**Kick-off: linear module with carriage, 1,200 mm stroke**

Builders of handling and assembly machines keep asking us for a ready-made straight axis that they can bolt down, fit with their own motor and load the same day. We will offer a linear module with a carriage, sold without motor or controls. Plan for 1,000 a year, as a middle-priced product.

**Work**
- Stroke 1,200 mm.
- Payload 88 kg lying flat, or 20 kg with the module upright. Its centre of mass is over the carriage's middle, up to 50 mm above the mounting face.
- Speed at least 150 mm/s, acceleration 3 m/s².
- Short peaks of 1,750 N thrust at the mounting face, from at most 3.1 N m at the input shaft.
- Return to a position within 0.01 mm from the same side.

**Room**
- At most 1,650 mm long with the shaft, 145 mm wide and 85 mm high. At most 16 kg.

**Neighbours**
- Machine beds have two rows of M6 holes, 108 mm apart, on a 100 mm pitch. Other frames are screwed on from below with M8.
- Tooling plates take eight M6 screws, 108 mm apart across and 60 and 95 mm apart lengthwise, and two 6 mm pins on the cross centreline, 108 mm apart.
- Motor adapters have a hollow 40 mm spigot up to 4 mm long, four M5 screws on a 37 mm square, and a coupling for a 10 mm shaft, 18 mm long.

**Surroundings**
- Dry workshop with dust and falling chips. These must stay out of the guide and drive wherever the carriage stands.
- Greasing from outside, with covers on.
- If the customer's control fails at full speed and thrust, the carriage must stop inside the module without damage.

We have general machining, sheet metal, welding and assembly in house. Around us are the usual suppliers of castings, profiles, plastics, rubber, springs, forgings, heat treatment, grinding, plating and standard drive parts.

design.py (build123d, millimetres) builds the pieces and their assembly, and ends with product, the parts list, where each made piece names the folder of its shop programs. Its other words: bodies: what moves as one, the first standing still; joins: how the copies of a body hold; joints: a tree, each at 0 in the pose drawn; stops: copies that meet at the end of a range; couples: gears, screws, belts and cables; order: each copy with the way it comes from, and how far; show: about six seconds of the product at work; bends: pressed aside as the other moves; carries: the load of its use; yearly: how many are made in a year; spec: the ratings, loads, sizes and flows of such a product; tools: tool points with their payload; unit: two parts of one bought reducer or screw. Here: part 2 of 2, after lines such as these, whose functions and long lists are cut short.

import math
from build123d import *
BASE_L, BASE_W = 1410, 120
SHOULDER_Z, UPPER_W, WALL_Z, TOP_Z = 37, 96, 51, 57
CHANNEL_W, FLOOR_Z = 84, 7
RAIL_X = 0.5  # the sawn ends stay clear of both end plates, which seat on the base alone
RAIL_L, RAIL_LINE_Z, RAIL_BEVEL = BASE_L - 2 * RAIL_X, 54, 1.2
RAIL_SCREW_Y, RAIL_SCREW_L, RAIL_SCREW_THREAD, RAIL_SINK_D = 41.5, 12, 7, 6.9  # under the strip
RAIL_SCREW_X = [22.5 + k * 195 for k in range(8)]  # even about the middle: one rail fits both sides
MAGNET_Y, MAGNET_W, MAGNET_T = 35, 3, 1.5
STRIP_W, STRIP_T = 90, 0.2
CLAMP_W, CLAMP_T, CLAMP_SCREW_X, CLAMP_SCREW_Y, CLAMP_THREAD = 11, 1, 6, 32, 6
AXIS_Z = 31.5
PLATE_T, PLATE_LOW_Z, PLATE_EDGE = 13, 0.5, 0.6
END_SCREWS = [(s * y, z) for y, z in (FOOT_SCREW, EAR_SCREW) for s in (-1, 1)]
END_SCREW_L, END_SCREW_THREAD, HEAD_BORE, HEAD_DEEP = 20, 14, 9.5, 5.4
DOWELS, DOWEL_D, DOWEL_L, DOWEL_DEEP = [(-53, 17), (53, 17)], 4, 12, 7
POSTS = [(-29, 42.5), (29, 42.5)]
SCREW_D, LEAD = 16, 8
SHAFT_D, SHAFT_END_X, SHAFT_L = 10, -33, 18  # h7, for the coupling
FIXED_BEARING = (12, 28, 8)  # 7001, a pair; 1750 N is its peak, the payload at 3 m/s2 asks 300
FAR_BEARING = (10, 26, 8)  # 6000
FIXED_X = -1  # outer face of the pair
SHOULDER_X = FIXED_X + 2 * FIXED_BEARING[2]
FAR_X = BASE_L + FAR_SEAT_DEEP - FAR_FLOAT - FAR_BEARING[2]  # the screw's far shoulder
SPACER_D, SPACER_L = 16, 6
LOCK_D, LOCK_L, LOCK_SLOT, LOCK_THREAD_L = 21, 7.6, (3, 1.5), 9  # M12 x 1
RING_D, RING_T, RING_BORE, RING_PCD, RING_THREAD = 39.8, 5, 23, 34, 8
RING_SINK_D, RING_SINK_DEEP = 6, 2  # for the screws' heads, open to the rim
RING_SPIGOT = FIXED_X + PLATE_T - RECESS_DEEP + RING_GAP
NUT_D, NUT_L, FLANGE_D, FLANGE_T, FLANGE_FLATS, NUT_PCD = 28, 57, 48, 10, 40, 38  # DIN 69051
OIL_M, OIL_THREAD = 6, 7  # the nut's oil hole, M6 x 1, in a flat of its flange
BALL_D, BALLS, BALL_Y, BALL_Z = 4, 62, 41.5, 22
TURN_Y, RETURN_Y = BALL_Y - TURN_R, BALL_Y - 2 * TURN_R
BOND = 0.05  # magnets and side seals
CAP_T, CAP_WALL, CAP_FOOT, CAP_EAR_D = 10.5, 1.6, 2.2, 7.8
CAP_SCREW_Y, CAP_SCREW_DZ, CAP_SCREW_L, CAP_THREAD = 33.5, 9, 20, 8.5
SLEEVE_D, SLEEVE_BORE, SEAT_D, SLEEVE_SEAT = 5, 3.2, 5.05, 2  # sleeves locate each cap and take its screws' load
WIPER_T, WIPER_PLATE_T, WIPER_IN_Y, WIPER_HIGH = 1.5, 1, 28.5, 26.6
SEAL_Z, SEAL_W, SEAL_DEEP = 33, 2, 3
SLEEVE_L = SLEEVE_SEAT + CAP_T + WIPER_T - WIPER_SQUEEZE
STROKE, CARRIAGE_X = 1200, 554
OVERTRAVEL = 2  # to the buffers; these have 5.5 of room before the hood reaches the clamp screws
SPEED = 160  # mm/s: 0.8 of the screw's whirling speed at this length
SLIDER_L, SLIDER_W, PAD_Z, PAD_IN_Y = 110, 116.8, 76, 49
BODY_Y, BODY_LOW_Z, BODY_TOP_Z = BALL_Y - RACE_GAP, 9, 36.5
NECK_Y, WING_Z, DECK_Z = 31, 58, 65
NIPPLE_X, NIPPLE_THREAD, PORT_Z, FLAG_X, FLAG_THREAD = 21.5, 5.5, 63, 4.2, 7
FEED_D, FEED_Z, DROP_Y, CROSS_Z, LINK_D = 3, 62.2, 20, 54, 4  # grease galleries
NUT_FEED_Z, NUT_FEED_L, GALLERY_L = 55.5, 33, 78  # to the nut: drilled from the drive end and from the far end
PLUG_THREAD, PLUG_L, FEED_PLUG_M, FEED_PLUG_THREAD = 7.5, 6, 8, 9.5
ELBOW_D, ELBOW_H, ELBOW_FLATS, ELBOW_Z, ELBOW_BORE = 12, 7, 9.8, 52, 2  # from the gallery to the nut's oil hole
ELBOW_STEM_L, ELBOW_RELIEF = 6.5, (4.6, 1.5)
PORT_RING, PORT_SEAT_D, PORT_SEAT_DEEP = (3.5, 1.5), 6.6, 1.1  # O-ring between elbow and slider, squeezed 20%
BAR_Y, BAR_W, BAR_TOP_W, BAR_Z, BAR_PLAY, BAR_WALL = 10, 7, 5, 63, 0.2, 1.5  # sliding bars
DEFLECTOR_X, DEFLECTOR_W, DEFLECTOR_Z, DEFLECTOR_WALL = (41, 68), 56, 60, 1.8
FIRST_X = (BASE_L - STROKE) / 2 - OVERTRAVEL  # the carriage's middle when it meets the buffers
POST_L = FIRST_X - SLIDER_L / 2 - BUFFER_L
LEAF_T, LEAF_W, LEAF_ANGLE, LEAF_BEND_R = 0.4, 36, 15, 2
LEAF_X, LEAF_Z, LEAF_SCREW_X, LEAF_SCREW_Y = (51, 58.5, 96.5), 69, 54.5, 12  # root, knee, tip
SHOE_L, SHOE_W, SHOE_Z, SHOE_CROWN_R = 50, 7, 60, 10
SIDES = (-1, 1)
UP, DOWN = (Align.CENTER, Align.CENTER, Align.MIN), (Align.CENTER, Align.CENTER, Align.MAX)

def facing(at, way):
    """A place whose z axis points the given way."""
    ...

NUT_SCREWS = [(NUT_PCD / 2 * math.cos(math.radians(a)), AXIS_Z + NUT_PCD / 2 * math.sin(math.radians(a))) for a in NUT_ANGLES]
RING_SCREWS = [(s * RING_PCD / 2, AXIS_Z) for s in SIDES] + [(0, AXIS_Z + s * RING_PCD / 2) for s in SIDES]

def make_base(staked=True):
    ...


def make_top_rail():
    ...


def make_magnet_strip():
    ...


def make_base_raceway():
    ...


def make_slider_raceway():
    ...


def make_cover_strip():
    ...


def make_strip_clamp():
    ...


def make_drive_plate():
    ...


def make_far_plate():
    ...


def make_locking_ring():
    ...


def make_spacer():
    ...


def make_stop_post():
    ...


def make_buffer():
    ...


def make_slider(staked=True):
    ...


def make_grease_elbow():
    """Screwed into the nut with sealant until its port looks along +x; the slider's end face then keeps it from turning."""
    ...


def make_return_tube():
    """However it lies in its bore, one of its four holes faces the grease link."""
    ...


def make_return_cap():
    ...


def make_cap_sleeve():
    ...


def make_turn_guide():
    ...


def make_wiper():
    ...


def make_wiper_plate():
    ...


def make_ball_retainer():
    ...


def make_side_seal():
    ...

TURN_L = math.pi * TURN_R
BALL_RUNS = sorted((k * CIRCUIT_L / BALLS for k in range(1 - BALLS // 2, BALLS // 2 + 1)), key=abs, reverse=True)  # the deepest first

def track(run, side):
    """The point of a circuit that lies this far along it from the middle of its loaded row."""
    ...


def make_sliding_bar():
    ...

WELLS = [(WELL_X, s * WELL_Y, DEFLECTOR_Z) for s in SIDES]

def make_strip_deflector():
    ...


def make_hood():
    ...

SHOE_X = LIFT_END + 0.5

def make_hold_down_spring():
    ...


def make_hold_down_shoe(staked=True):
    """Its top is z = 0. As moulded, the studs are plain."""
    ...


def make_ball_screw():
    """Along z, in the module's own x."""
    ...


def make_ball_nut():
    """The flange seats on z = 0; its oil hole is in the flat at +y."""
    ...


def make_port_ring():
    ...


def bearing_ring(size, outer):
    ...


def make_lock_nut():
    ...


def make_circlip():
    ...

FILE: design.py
def make_grease_nipple():
    """DIN 71412 A, M6."""
    with BuildPart() as nipple:
        Cylinder(3, NIPPLE_THREAD, align=DOWN)
        chamfer(nipple.edges().group_by(Axis.Z)[0], 0.6)
        with BuildSketch():
            RegularPolygon(3.5, 6, major_radius=False, rotation=30)
        extrude(amount=3)
        with BuildSketch(Plane.XZ):
            Polygon((0, 3), (3, 3), (2.45, 4.4), (2.45, 5.8), (3.25, 6.8), (3.25, 7.9), (1.6, 10.5), (0, 10.5), align=None)
        revolve(axis=Axis.Z)
        with Locations((0, 0, 10.5)):
            Cylinder(1, 1, mode=Mode.SUBTRACT)
            with Locations((0, 0, -0.9)):
                Sphere(0.9)  # the ball that closes it
        with Locations((0, 0, -NIPPLE_THREAD)):
            Cylinder(1.25, NIPPLE_THREAD + 3, align=UP, mode=Mode.SUBTRACT)
    return nipple.part


def screw(d, length, head, key, socket_deep):
    """head: (radius, z) points from the shank up to the top face."""
    top = head[-1][1]
    with BuildPart() as part:
        with BuildSketch(Plane.XZ):
            Polygon((0, -length), (0.38 * d, -length), (d / 2, 0.12 * d - length), *head, (0, top), align=None)
        revolve(axis=Axis.Z)
        with BuildSketch(Plane.XY.offset(top)):
            RegularPolygon(key / 2, 6, major_radius=False)
        extrude(amount=-socket_deep, mode=Mode.SUBTRACT)
    return part.part


def cap_screw(d, length):
    r, key = {3: (2.75, 2.5), 5: (4.25, 4)}[d]
    return screw(d, length, [(d / 2, 0), (r, 0), (r, 0.9 * d), (r - 0.08 * d, d)], key, 0.55 * d)


def button_screw(length):
    return screw(3, length, [(1.5, 0), (2.85, 0), (2.85, 0.25), (2.6, 0.7), (2, 1.25), (1.25, 1.65)], 2, 1)


def countersunk_screw(length):
    return screw(3, length, [(1.5, -1.86), (3.36, 0)], 2, 1.3)


def set_screw(d, length):
    return screw(d, length, [(d / 2, 0)], d / 2, 0.4 * d)


def make_tapping_screw():
    with BuildPart() as part:
        with BuildSketch(Plane.XZ):
            Polygon((0, -5), (0.2, -5), (1, -3.4), (1, 0), (1.9, 0), (1.9, 0.95), (1.3, 1.65), (0, 1.65), align=None)
        revolve(axis=Axis.Z)
        with Locations((0, 0, 1.65)):
            for turn in (0, 90):
                Box(2, 0.5, 1, rotation=(0, 0, turn), align=DOWN, mode=Mode.SUBTRACT)
    return part.part


def make_dowel():
    with BuildPart() as dowel:
        Cylinder(DOWEL_D / 2, DOWEL_L, align=UP)
        chamfer(dowel.edges().filter_by(GeomType.CIRCLE), 0.4)
    return dowel.part


def make_guide_ball():
    with BuildPart() as ball:
        Sphere(BALL_D / 2)
    return ball.part


BALL_PLACES = [(run, side) for side in SIDES for run in BALL_RUNS]
CORNERS = [(a, b) for a in SIDES for b in SIDES]  # end, side

if __name__ == "__main__":
    top_rail, magnet_strip, base_raceway, slider_raceway = make_top_rail(), make_magnet_strip(), make_base_raceway(), make_slider_raceway()
    strip_clamp, stop_post, buffer, dowel = make_strip_clamp(), make_stop_post(), make_buffer(), make_dowel()
    return_cap, turn_guide, wiper, wiper_plate = make_return_cap(), make_turn_guide(), make_wiper(), make_wiper_plate()
    retainer, side_seal, ball, sliding_bar = make_ball_retainer(), make_side_seal(), make_guide_ball(), make_sliding_bar()
    deflector, leaf, shoe, leaf_screw = make_strip_deflector(), make_hold_down_spring(), make_hold_down_shoe(), make_tapping_screw()
    fixed_inner, fixed_outer = bearing_ring(FIXED_BEARING, False), bearing_ring(FIXED_BEARING, True)
    m5_screw, rail_screw, clamp_screw, plug = cap_screw(5, END_SCREW_L), countersunk_screw(RAIL_SCREW_L), button_screw(6), set_screw(6, PLUG_L)
    sleeve, well_screw, plate_z = make_cap_sleeve(), button_screw(8), SLEEVE_L - SLEEVE_SEAT
    ring_screw, cap_m3, flag_screw, return_tube = cap_screw(3, 10), cap_screw(3, CAP_SCREW_L), cap_screw(3, 6), make_return_tube()

    ends = (Location(), Location((BASE_L, 0, 0), (0, 0, 180)))
    carriage = Location((CARRIAGE_X, 0, 0))
    halves = (carriage * Rotation(0, 0, 180), carriage)
    turns = [carriage * Plane(origin=(a * SLIDER_L / 2, b * TURN_Y, BALL_Z), x_dir=(0, b, 0), z_dir=(a, 0, 0)).location for a, b in CORNERS]
    ring_x, elbow_x = FIXED_X - RING_SPIGOT, -SLIDER_L / 2 - FLANGE_T / 2
    port_ring_x = (elbow_x + ELBOW_FLATS / 2 - SLIDER_L / 2 + PORT_SEAT_DEEP) / 2

    def on_axis(x, way=1):
        return Plane(origin=(x, 0, AXIS_Z), x_dir=(0, way, 0), z_dir=(way, 0, 0)).location

    def race_at(x, y, way):
        return Plane(origin=(x, y, BALL_Z), x_dir=(1, 0, 0), z_dir=(0, way, 0)).location

    assembly = Compound(children=[
        Location() * make_base(),  # Base-1
        *[race_at(BASE_L / 2, s * CHANNEL_W / 2, -s) * base_raceway for s in SIDES],  # Base raceway
        Location((RAIL_X + RAIL_L, 0, 0), (0, 0, 180)) * top_rail,  # Top rail-1
        Location((RAIL_X, 0, 0)) * top_rail,  # Top rail-2
        *[Location((x, s * RAIL_SCREW_Y, TOP_Z + 3.36 - RAIL_SINK_D / 2)) * rail_screw for s in SIDES for x in RAIL_SCREW_X],  # Rail screw
        *[Location((RAIL_X, s * MAGNET_Y, TOP_Z - MAGNET_T - BOND)) * magnet_strip for s in SIDES],  # Magnet strip
        ends[0] * make_drive_plate(),  # Drive plate-1
        ends[1] * make_far_plate(),  # Far plate-1
        *[end * facing((DOWEL_DEEP - DOWEL_L, y, z), (1, 0, 0)) * dowel for end in ends for y, z in DOWELS],  # Dowel
        *[end * facing((HEAD_DEEP - PLATE_T, y, z), (-1, 0, 0)) * m5_screw for end in ends for y, z in END_SCREWS],  # Plate screw
        *[end * facing((0, y, z), (1, 0, 0)) * stop_post for end in ends for y, z in POSTS],  # Stop post
        *[end * facing((POST_L, y, z), (1, 0, 0)) * buffer for end in ends for y, z in POSTS],  # Buffer
        *[on_axis(FIXED_X + k * FIXED_BEARING[2]) * fixed_outer for k in range(2)],  # Fixed bearing outer
        *[on_axis(FIXED_X + k * FIXED_BEARING[2]) * fixed_inner for k in range(2)],  # Fixed bearing inner
        on_axis(ring_x, -1) * make_locking_ring(),  # Locking ring-1
        *[facing((ring_x - RING_T + RING_SINK_DEEP, y, z), (-1, 0, 0)) * ring_screw for y, z in RING_SCREWS],  # Ring screw
        on_axis(FIXED_X, -1) * make_spacer(),  # Spacer-1
        on_axis(FIXED_X - SPACER_L, -1) * make_lock_nut(),  # Lock nut-1
        on_axis(0) * make_ball_screw(),  # Ball screw-1
        on_axis(FAR_X) * bearing_ring(FAR_BEARING, True),  # Far bearing outer-1
        on_axis(FAR_X) * bearing_ring(FAR_BEARING, False),  # Far bearing inner-1
        on_axis(FAR_X + FAR_BEARING[2]) * make_circlip(),  # Circlip-1
        Location((0, 0, TOP_Z)) * make_cover_strip(),  # Cover strip-1
        *[end * Location((0, 0, TOP_Z + STRIP_T)) * strip_clamp for end in ends],  # Strip clamp
        *[end * Location((-CLAMP_SCREW_X, s * CLAMP_SCREW_Y, TOP_Z + STRIP_T + CLAMP_T)) * clamp_screw for end in ends for s in SIDES],  # Clamp screw
        carriage * make_slider(),  # Slider-1
        on_axis(CARRIAGE_X - SLIDER_L / 2) * make_ball_nut(),  # Ball nut-1
        *[carriage * facing((-SLIDER_L / 2 - FLANGE_T, y, z), (-1, 0, 0)) * m5_screw for y, z in NUT_SCREWS],  # Nut screw
        carriage * Location((elbow_x, 0, ELBOW_Z)) * make_grease_elbow(),  # Grease elbow-1
        carriage * facing((port_ring_x, 0, NUT_FEED_Z), (1, 0, 0)) * make_port_ring(),  # Port ring-1
        *[race_at(CARRIAGE_X, s * BODY_Y, s) * slider_raceway for s in SIDES],  # Slider raceway
        *[carriage * Location((0, s * RETURN_Y, BALL_Z)) * return_tube for s in SIDES],  # Return tube
        *[carriage * Location(track(run, side)) * ball for run, side in BALL_PLACES],  # Guide ball
        *[turn * Location((CAP_SCREW_Y - TURN_Y, s * CAP_SCREW_DZ, -SLEEVE_SEAT)) * sleeve for turn in turns for s in SIDES],  # Cap sleeve
        *[turn * turn_guide for turn in turns],  # Turn guide
        *[turn * return_cap for turn in turns],  # Return cap
        *[turn * Location((0, 0, CAP_T)) * wiper for turn in turns],  # Wiper
        *[turn * Location((0, 0, plate_z)) * wiper_plate for turn in turns],  # Wiper plate
        *[turn * Location((CAP_SCREW_Y - TURN_Y, s * CAP_SCREW_DZ, plate_z + WIPER_PLATE_T)) * cap_m3 for turn in turns for s in SIDES],  # Cap screw
        *[half * Location((0, 0, BALL_Z)) * retainer for half in halves],  # Ball retainer
        *[half * Location((0, BODY_Y, SEAL_Z)) * side_seal for half in halves],  # Side seal
        *[carriage * facing((NIPPLE_X, s * DROP_Y, BODY_LOW_Z), (0, 0, -1)) * plug for s in SIDES],  # Gallery plug
        carriage * facing((NIPPLE_X, NECK_Y, CROSS_Z), (0, 1, 0)) * plug,  # Gallery plug-3
        carriage * facing((SLIDER_L / 2, 0, CROSS_Z), (1, 0, 0)) * set_screw(FEED_PLUG_M, 8),  # Feed plug-1
        carriage * facing((NIPPLE_X, -SLIDER_W / 2, PORT_Z), (0, -1, 0)) * make_grease_nipple(),  # Grease nipple-1
        *[carriage * facing((s * FLAG_X, -SLIDER_W / 2, PORT_Z), (0, -1, 0)) * flag_screw for s in SIDES],  # Flag screw
        *[half * Location((0, BAR_Y, 0)) * sliding_bar for half in halves],  # Sliding bar
        *[half * deflector for half in halves],  # Strip deflector
        *[half * Location((x, y, z + DEFLECTOR_WALL)) * well_screw for half in halves for x, y, z in WELLS],  # Deflector screw
        carriage * make_hood(),  # Hood-1
        *[half * leaf for half in halves],  # Hold-down spring
        *[half * Location((SHOE_X, 0, SHOE_Z)) * shoe for half in halves],  # Hold-down shoe
        *[half * facing((LEAF_SCREW_X, s * LEAF_SCREW_Y, LEAF_Z - LEAF_T), (0, 0, -1)) * leaf_screw for half in halves for s in SIDES],  # Spring screw
    ])


def copies(piece, count, first=1):
    return [f"{piece}-{k}" for k in range(first, first + count)]


def put(names, way=None, travel=0):
    step = {"put": [names] if isinstance(names, str) else names}
    return {**step, "from": way, "travel": travel} if way else step


def feed_ball(number, run, side):
    """It is pressed in past the retainer at the middle of the loaded row, and the next ones push it on round the circuit."""
    marks = [math.copysign(SLIDER_L / 2 + k * TURN_L / 8, run) for k in range(8, -1, -1)]
    points = [track(r, side) for r in (run, *[m for m in marks if abs(m) < abs(run)], 0)]
    moves = [list(b - a) for a, b in zip(points, points[1:]) if a != b]
    return {"put": [f"Guide ball-{number}"], "path": [*moves, [0, side, 0], [0, side * 20, 20]]}


def made(folder, material, finish, **more):
    return {"folder": folder, "material": material, "finish": finish, **more}


def thread(male, d, pitch, start, end):
    return {"male": male, "d": d, "pitch": pitch, "from": [0, 0, start], "to": [0, 0, end]}


DRIVE, FAR, NEAR, BACK, ABOVE, BELOW = [-1, 0, 0], [1, 0, 0], [0, -1, 0], [0, 1, 0], [0, 0, 1], [0, 0, -1]
TRAVEL = [FIRST_X - CARRIAGE_X, BASE_L - FIRST_X - CARRIAGE_X]
SHOW_STOPS = (0, TRAVEL[1] - OVERTRAVEL, TRAVEL[0] + OVERTRAVEL, 0)
DEGREES_A_MM = 360 / LEAD
SCREW_UNIT = f"ball screw and nut 16 x 8, C7, thread {FAR_X - SHOULDER_X} long, ends machined, for peaks of 2.2 kN"
FIXED_UNIT = "angular contact ball bearing 7001, 12 x 28 x 8, sealed, for pairing"
SILVER, DARK, STEEL = "#c4c4cc anodised aluminium", "#47474a anodised aluminium", "zinc steel"

product = {
    "name": "Ball screw linear module 120, stroke 1200",
    "yearly": 1000,
    "pieces": {
        "Base": made("base", "aluminium 6063-T6", SILVER, set=True),
        "Top rail": made("top_rail", "aluminium 6063-T6", SILVER),
        "Base raceway": made("base_raceway", "bearing steel 100Cr6", "ground steel"),
        "Drive plate": made("drive_plate", "aluminium 6061-T6", DARK),
        "Far plate": made("far_plate", "aluminium 6061-T6", DARK),
        "Locking ring": made("locking_ring", "steel C45", STEEL),
        "Spacer": made("spacer", "steel C45", "blackened steel"),
        "Stop post": made("stop_post", "aluminium 6061-T6", "aluminium"),
        "Buffer": made("buffer", "TPU", "#d9772a plastic"),
        "Cover strip": made("cover_strip", "stainless spring steel 301", "polished stainless steel", flexible=True),
        "Strip clamp": made("strip_clamp", "stainless steel 304", "stainless steel"),
        "Slider": made("slider", "aluminium 6063-T6", "#dcdce2 anodised aluminium", set=True),
        "Slider raceway": made("slider_raceway", "bearing steel 100Cr6", "ground steel"),
        "Return cap": made("return_cap", "acetal (POM)", "black plastic"),
        "Cap sleeve": made("cap_sleeve", "stainless steel 303", "stainless steel"),
        "Return tube": made("return_tube", "acetal (POM)", "white plastic"),
        "Grease elbow": made("grease_elbow", "brass C360", "brass", threads=[thread(True, OIL_M, 1, -ELBOW_STEM_L, -ELBOW_RELIEF[1])]),
        "Turn guide": made("turn_guide", "acetal (POM)", "white plastic"),
        "Ball retainer": made("ball_retainer", "stainless steel 304", "stainless steel", flexible=True),
        "Wiper": made("wiper", "rubber NBR", "black rubber"),
        "Wiper plate": made("wiper_plate", "stainless steel 304", "stainless steel"),
        "Side seal": made("side_seal", "rubber NBR", "black rubber"),
        "Sliding bar": made("sliding_bar", "acetal (POM)", "white plastic"),
        "Strip deflector": made("strip_deflector", "acetal (POM)", "white plastic"),
        "Hood": made("hood", "PA6-GF30", "#505053 plastic"),
        "Hold-down spring": made("hold_down_spring", "stainless spring steel 301", "stainless steel", flexible=True),
        "Hold-down shoe": made("hold_down_shoe", "acetal (POM)", "black plastic", set=True),
        "Ball screw": {"bought": SCREW_UNIT, "material": "bearing steel", "finish": "bright steel", "grams": 2000,
                       "threads": [thread(True, SCREW_D, LEAD, SHOULDER_X, FAR_X), thread(True, 12, 1, SHAFT_END_X + SHAFT_L, SHAFT_END_X + SHAFT_L + LOCK_THREAD_L)]},
        "Ball nut": {"bought": SCREW_UNIT, "material": "bearing steel", "finish": "grey steel", "grams": 241,
                     "threads": [thread(False, SCREW_D, LEAD, 1 - FLANGE_T, NUT_L - FLANGE_T - 1),
                                 {"male": False, "d": OIL_M, "pitch": 1, "from": [0, FLANGE_FLATS / 2, -FLANGE_T / 2], "to": [0, FLANGE_FLATS / 2 - OIL_THREAD, -FLANGE_T / 2]}]},
        "Fixed bearing outer": {"bought": FIXED_UNIT, "material": "bearing steel", "finish": "bright steel", "grams": 15},
        "Fixed bearing inner": {"bought": FIXED_UNIT, "material": "bearing steel", "finish": "bright steel", "grams": 7},
        "Far bearing outer": {"bought": "BEARING 6000"},
        "Far bearing inner": {"bought": "BEARING 6000"},
        "Lock nut": {"bought": "self-locking slotted bearing nut GUK M12x1, 21 x 7.6", "material": "steel", "finish": STEEL, "grams": 12, "threads": [thread(False, 12, 1, 0, LOCK_L)]},
        "Circlip": {"bought": "shaft circlip DIN 471 10 x 1, groove 9.6 x 1.1", "material": "spring steel", "finish": "blackened spring steel", "grams": 0.43},
        "Magnet strip": {"bought": "flexible ferrite magnet strip 3 x 1.5, cut to length", "material": "magnetic rubber", "finish": "#2b2623 plastic", "grams": 23},
        "Grease nipple": {"bought": "grease nipple M6, DIN 71412 A, straight", "material": STEEL, "finish": STEEL, "grams": 3.1, "threads": [thread(True, 6, 1, -NIPPLE_THREAD, 0)]},
        "Guide ball": {"bought": "BALL 4"},
        "Dowel": {"bought": "ISO2338 4x12"},
        "Plate screw": {"bought": "ISO4762 M5x20", "finish": STEEL},
        "Nut screw": {"bought": "ISO4762 M5x20"},
        "Ring screw": {"bought": "ISO4762 M3x10", "finish": STEEL},
        "Cap screw": {"bought": "ISO4762 M3x20"},
        "Flag screw": {"bought": "ISO4762 M3x6", "finish": STEEL},
        "Rail screw": {"bought": "ISO10642 M3x12"},
        "Clamp screw": {"bought": "ISO7380 M3x6", "finish": "stainless steel"},
        "Deflector screw": {"bought": "ISO7380 M3x8", "finish": "stainless steel"},
        "Spring screw": {"bought": "TAPPING 2x5"},
        "Gallery plug": {"bought": "ISO4026 M6x6"},
        "Feed plug": {"bought": "ISO4026 M8x8"},
        "Port ring": {"bought": "ORING 3.5x1.5", "material": "rubber NBR"},
    },
    "bodies": {
        "frame": ["Base-1"],
        "shaft": ["Ball screw-1", "Spacer-1", "Lock nut-1", "Circlip-1", "Far bearing inner-1", *copies("Fixed bearing inner", 2)],
        "carriage": ["Slider-1", "Ball nut-1", "Hood-1", "Grease nipple-1", "Grease elbow-1", "Port ring-1", "Feed plug-1", *copies("Gallery plug", 3), *copies("Guide ball", 2 * BALLS),
                     *copies("Cap screw", 8), *copies("Cap sleeve", 8), *copies("Nut screw", 6),
                     *[c for p in ("Deflector screw", "Turn guide", "Return cap", "Wiper", "Wiper plate", "Spring screw") for c in copies(p, 4)],
                     *[c for p in ("Slider raceway", "Return tube", "Ball retainer", "Side seal", "Flag screw", "Sliding bar", "Strip deflector", "Hold-down spring", "Hold-down shoe") for c in copies(p, 2)]],
    },
    "joins": [
        *[[f"{body}-1", c, "stake"] for body in ("Base", "Slider") for c in copies(f"{body} raceway", 2)],
        *[[c, "Slider-1", "glue"] for c in copies("Side seal", 2)],
        *[[c, "Slider-1", "glue"] for c in copies("Gallery plug", 3) + ["Feed plug-1"]],  # anaerobic thread sealant
        *[[f"Magnet strip-{k}", f"Top rail-{k}", "glue"] for k in (1, 2)],
        *[[c, "Base-1", "press"] for c in copies("Dowel", 4)],
        *[[f"Stop post-{k}", "Drive plate-1" if k < 3 else "Far plate-1", "press"] for k in range(1, 5)],
        *[[f"Buffer-{k}", f"Stop post-{k}", "press"] for k in range(1, 5)],
        *[["Cover strip-1", c, "magnet"] for c in copies("Magnet strip", 2)],
        *[[f"Hold-down shoe-{k}", f"Hold-down spring-{k}", "stake"] for k in (1, 2)],
        ["Hood-1", "Slider-1", "snap"],
        ["Circlip-1", "Ball screw-1", "snap"],
        ["Far bearing inner-1", "Ball screw-1", "press"],
    ],
    "joints": [
        {"name": "shaft", "type": "hinge", "on": "frame", "moves": "shaft", "at": [SHOULDER_X, 0, AXIS_Z], "axis": DRIVE, "range": [t * DEGREES_A_MM for t in TRAVEL]},
        {"name": "carriage", "type": "slide", "on": "frame", "moves": "carriage", "at": [CARRIAGE_X, 0, BALL_Z], "axis": FAR, "range": TRAVEL},
    ],
    "couples": [{"follows": "carriage", "drive": "shaft", "ratio": 1 / DEGREES_A_MM, "between": ["Ball nut-1", "Ball screw-1"], "unit": True}],
    "stops": [{"joint": "carriage", "at": TRAVEL[0], "between": ["Slider-1", "Buffer-1"]},
              {"joint": "carriage", "at": TRAVEL[1], "between": ["Slider-1", "Buffer-3"]}],
    "bends": [["Cover strip-1", c] for c in copies("Strip deflector", 2) + copies("Sliding bar", 2) + copies("Hold-down shoe", 2)],
    "tools": [{"on": "Slider-1", "at": [CARRIAGE_X, 0, PAD_Z], "payload_kg": 88}],
    "carries": [{"on": ["Slider-1"], "newtons": 863}],
    "order": [
        put("Base-1"),
        # The raceways are pressed in from the channel and staked; then both grooves are ground, with the base bolted down as in use.
        *[{"put": [f"Base raceway-{k}"], "path": [[0, -s * 15, 0], [0, 0, WALL_Z]]} for k, s in enumerate(SIDES, 1)],
        put(copies("Top rail", 2), ABOVE, 20),
        put(copies("Rail screw", 16), ABOVE, 20),
        put(copies("Magnet strip", 2), ABOVE, 10),
        put(copies("Dowel", 2), DRIVE, 20),
        put(copies("Dowel", 2, 3), FAR, 20),
        {"group": "screw", "steps": [
            put(["Ball screw-1", "Ball nut-1"]),
            put("Grease elbow-1", ABOVE, 15),
            put(["Far bearing inner-1", "Far bearing outer-1"], FAR, 20),
            put("Circlip-1", FAR, 10)]},
        {"group": "carriage", "steps": [
            put("Slider-1"),
            # Staked, then ground true to the pads. The spans over the grooves of slider and base give the balls' grade.
            put("Slider raceway-1", NEAR, 30), put("Slider raceway-2", BACK, 30),
            put("Side seal-1", NEAR, 30), put("Side seal-2", BACK, 30),
            put(copies("Gallery plug", 2), BELOW, 15), put("Gallery plug-3", BACK, 40), put("Feed plug-1", FAR, 15),
            put(copies("Return tube", 2), FAR, SLIDER_L + 10),
            put(copies("Cap sleeve", 4), DRIVE, 10), put(copies("Cap sleeve", 4, 5), FAR, 10),
            *[step for k, (end, _) in enumerate(CORNERS, 1) for step in (
                {"group": f"turn {k}", "steps": [put(f"Return cap-{k}"), put(f"Turn guide-{k}", [-end, 0, 0], 10)]}, put(f"@turn {k}", [end, 0, 0], 20))],
            put("Ball retainer-1", NEAR, 30), put("Ball retainer-2", BACK, 30),
            *[step for way, first in ((DRIVE, 1), (FAR, 3)) for step in (
                put(copies("Wiper", 2, first), way, 15), put(copies("Wiper plate", 2, first), way, 15), put(copies("Cap screw", 4, 2 * first - 1), way, 30))],
            # Both circuits are shut and screwed tight before the first ball goes in.
            *[feed_ball(k, run, side) for k, (run, side) in enumerate(BALL_PLACES, 1)],
            put(copies("Sliding bar", 2), FAR, SLIDER_L),
            put(copies("Strip deflector", 2), ABOVE, 25),
            put(copies("Deflector screw", 4), ABOVE, 25),
            put("Port ring-1", DRIVE, 20),
            put("@screw", DRIVE, BASE_L - CARRIAGE_X + SLIDER_L),
            put(copies("Nut screw", 6), DRIVE, 30)]},
        put("@carriage", DRIVE, BASE_L + 30),
        {"group": "drive end", "steps": [put("Drive plate-1"), put(copies("Stop post", 2), FAR, 25), put(copies("Buffer", 2), FAR, 15)]},
        put("@drive end", DRIVE, 90),
        put(["Fixed bearing inner-2", "Fixed bearing outer-2"], DRIVE, 55),
        put(["Fixed bearing inner-1", "Fixed bearing outer-1"], DRIVE, 45),
        put("Locking ring-1", DRIVE, 40),
        put(copies("Ring screw", 4), DRIVE, 40),
        put("Spacer-1", DRIVE, 40),
        put("Lock nut-1", DRIVE, 35),
        # Each plate is tightened with the carriage run up to it, so that the nut brings its bearing into line with the guide.
        put(copies("Plate screw", 4), DRIVE, 30),
        {"group": "far end", "steps": [put("Far plate-1"), put(copies("Stop post", 2, 3), DRIVE, 15), put(copies("Buffer", 2, 3), DRIVE, 15)]},
        put("@far end", FAR, 60),
        put(copies("Plate screw", 4, 5), FAR, 30),
        put("Cover strip-1", ABOVE, 30),
        put("Strip clamp-1", ABOVE, 15),
        put(copies("Clamp screw", 2), ABOVE, 15),
        *[{"group": f"hold-down {k}", "steps": [put(f"Hold-down spring-{k}"), put(f"Hold-down shoe-{k}", BELOW, 10)]} for k in (1, 2)],
        {"group": "hood", "steps": [put("Hood-1"), put("@hold-down 1", BELOW, 20), put("@hold-down 2", BELOW, 20), put(copies("Spring screw", 4), BELOW, 20)]},
        put("@hood", ABOVE, 30),
        # The wave has drawn the free end in. The carriage runs toward it to smooth the strip onto its magnets; it is clamped without pull.
        put("Strip clamp-2", ABOVE, 15),
        put(copies("Clamp screw", 2, 3), ABOVE, 15),
        put(["Grease nipple-1", *copies("Flag screw", 2)], NEAR, 20),
    ],
    "show": [
        {"move": {"shaft": to * DEGREES_A_MM}, "seconds": round(abs(to - start) / SPEED, 1)} for start, to in zip(SHOW_STOPS, SHOW_STOPS[1:])
    ],
    "spec": {
        "size": [BASE_L + PLATE_T - SHAFT_END_X, None, PAD_Z],
        "grams": 14000,
        "work": [{"drive": "shaft", "by": "motor", "out": "carriage", "travel": STROKE, "newtons": 1750, "rated": 3100}],
        "loads": [{"on": "Slider-1", "newtons": 863, "way": BELOW}, {"joint": "shaft", "newton_metres": 3.1}],
    },
}
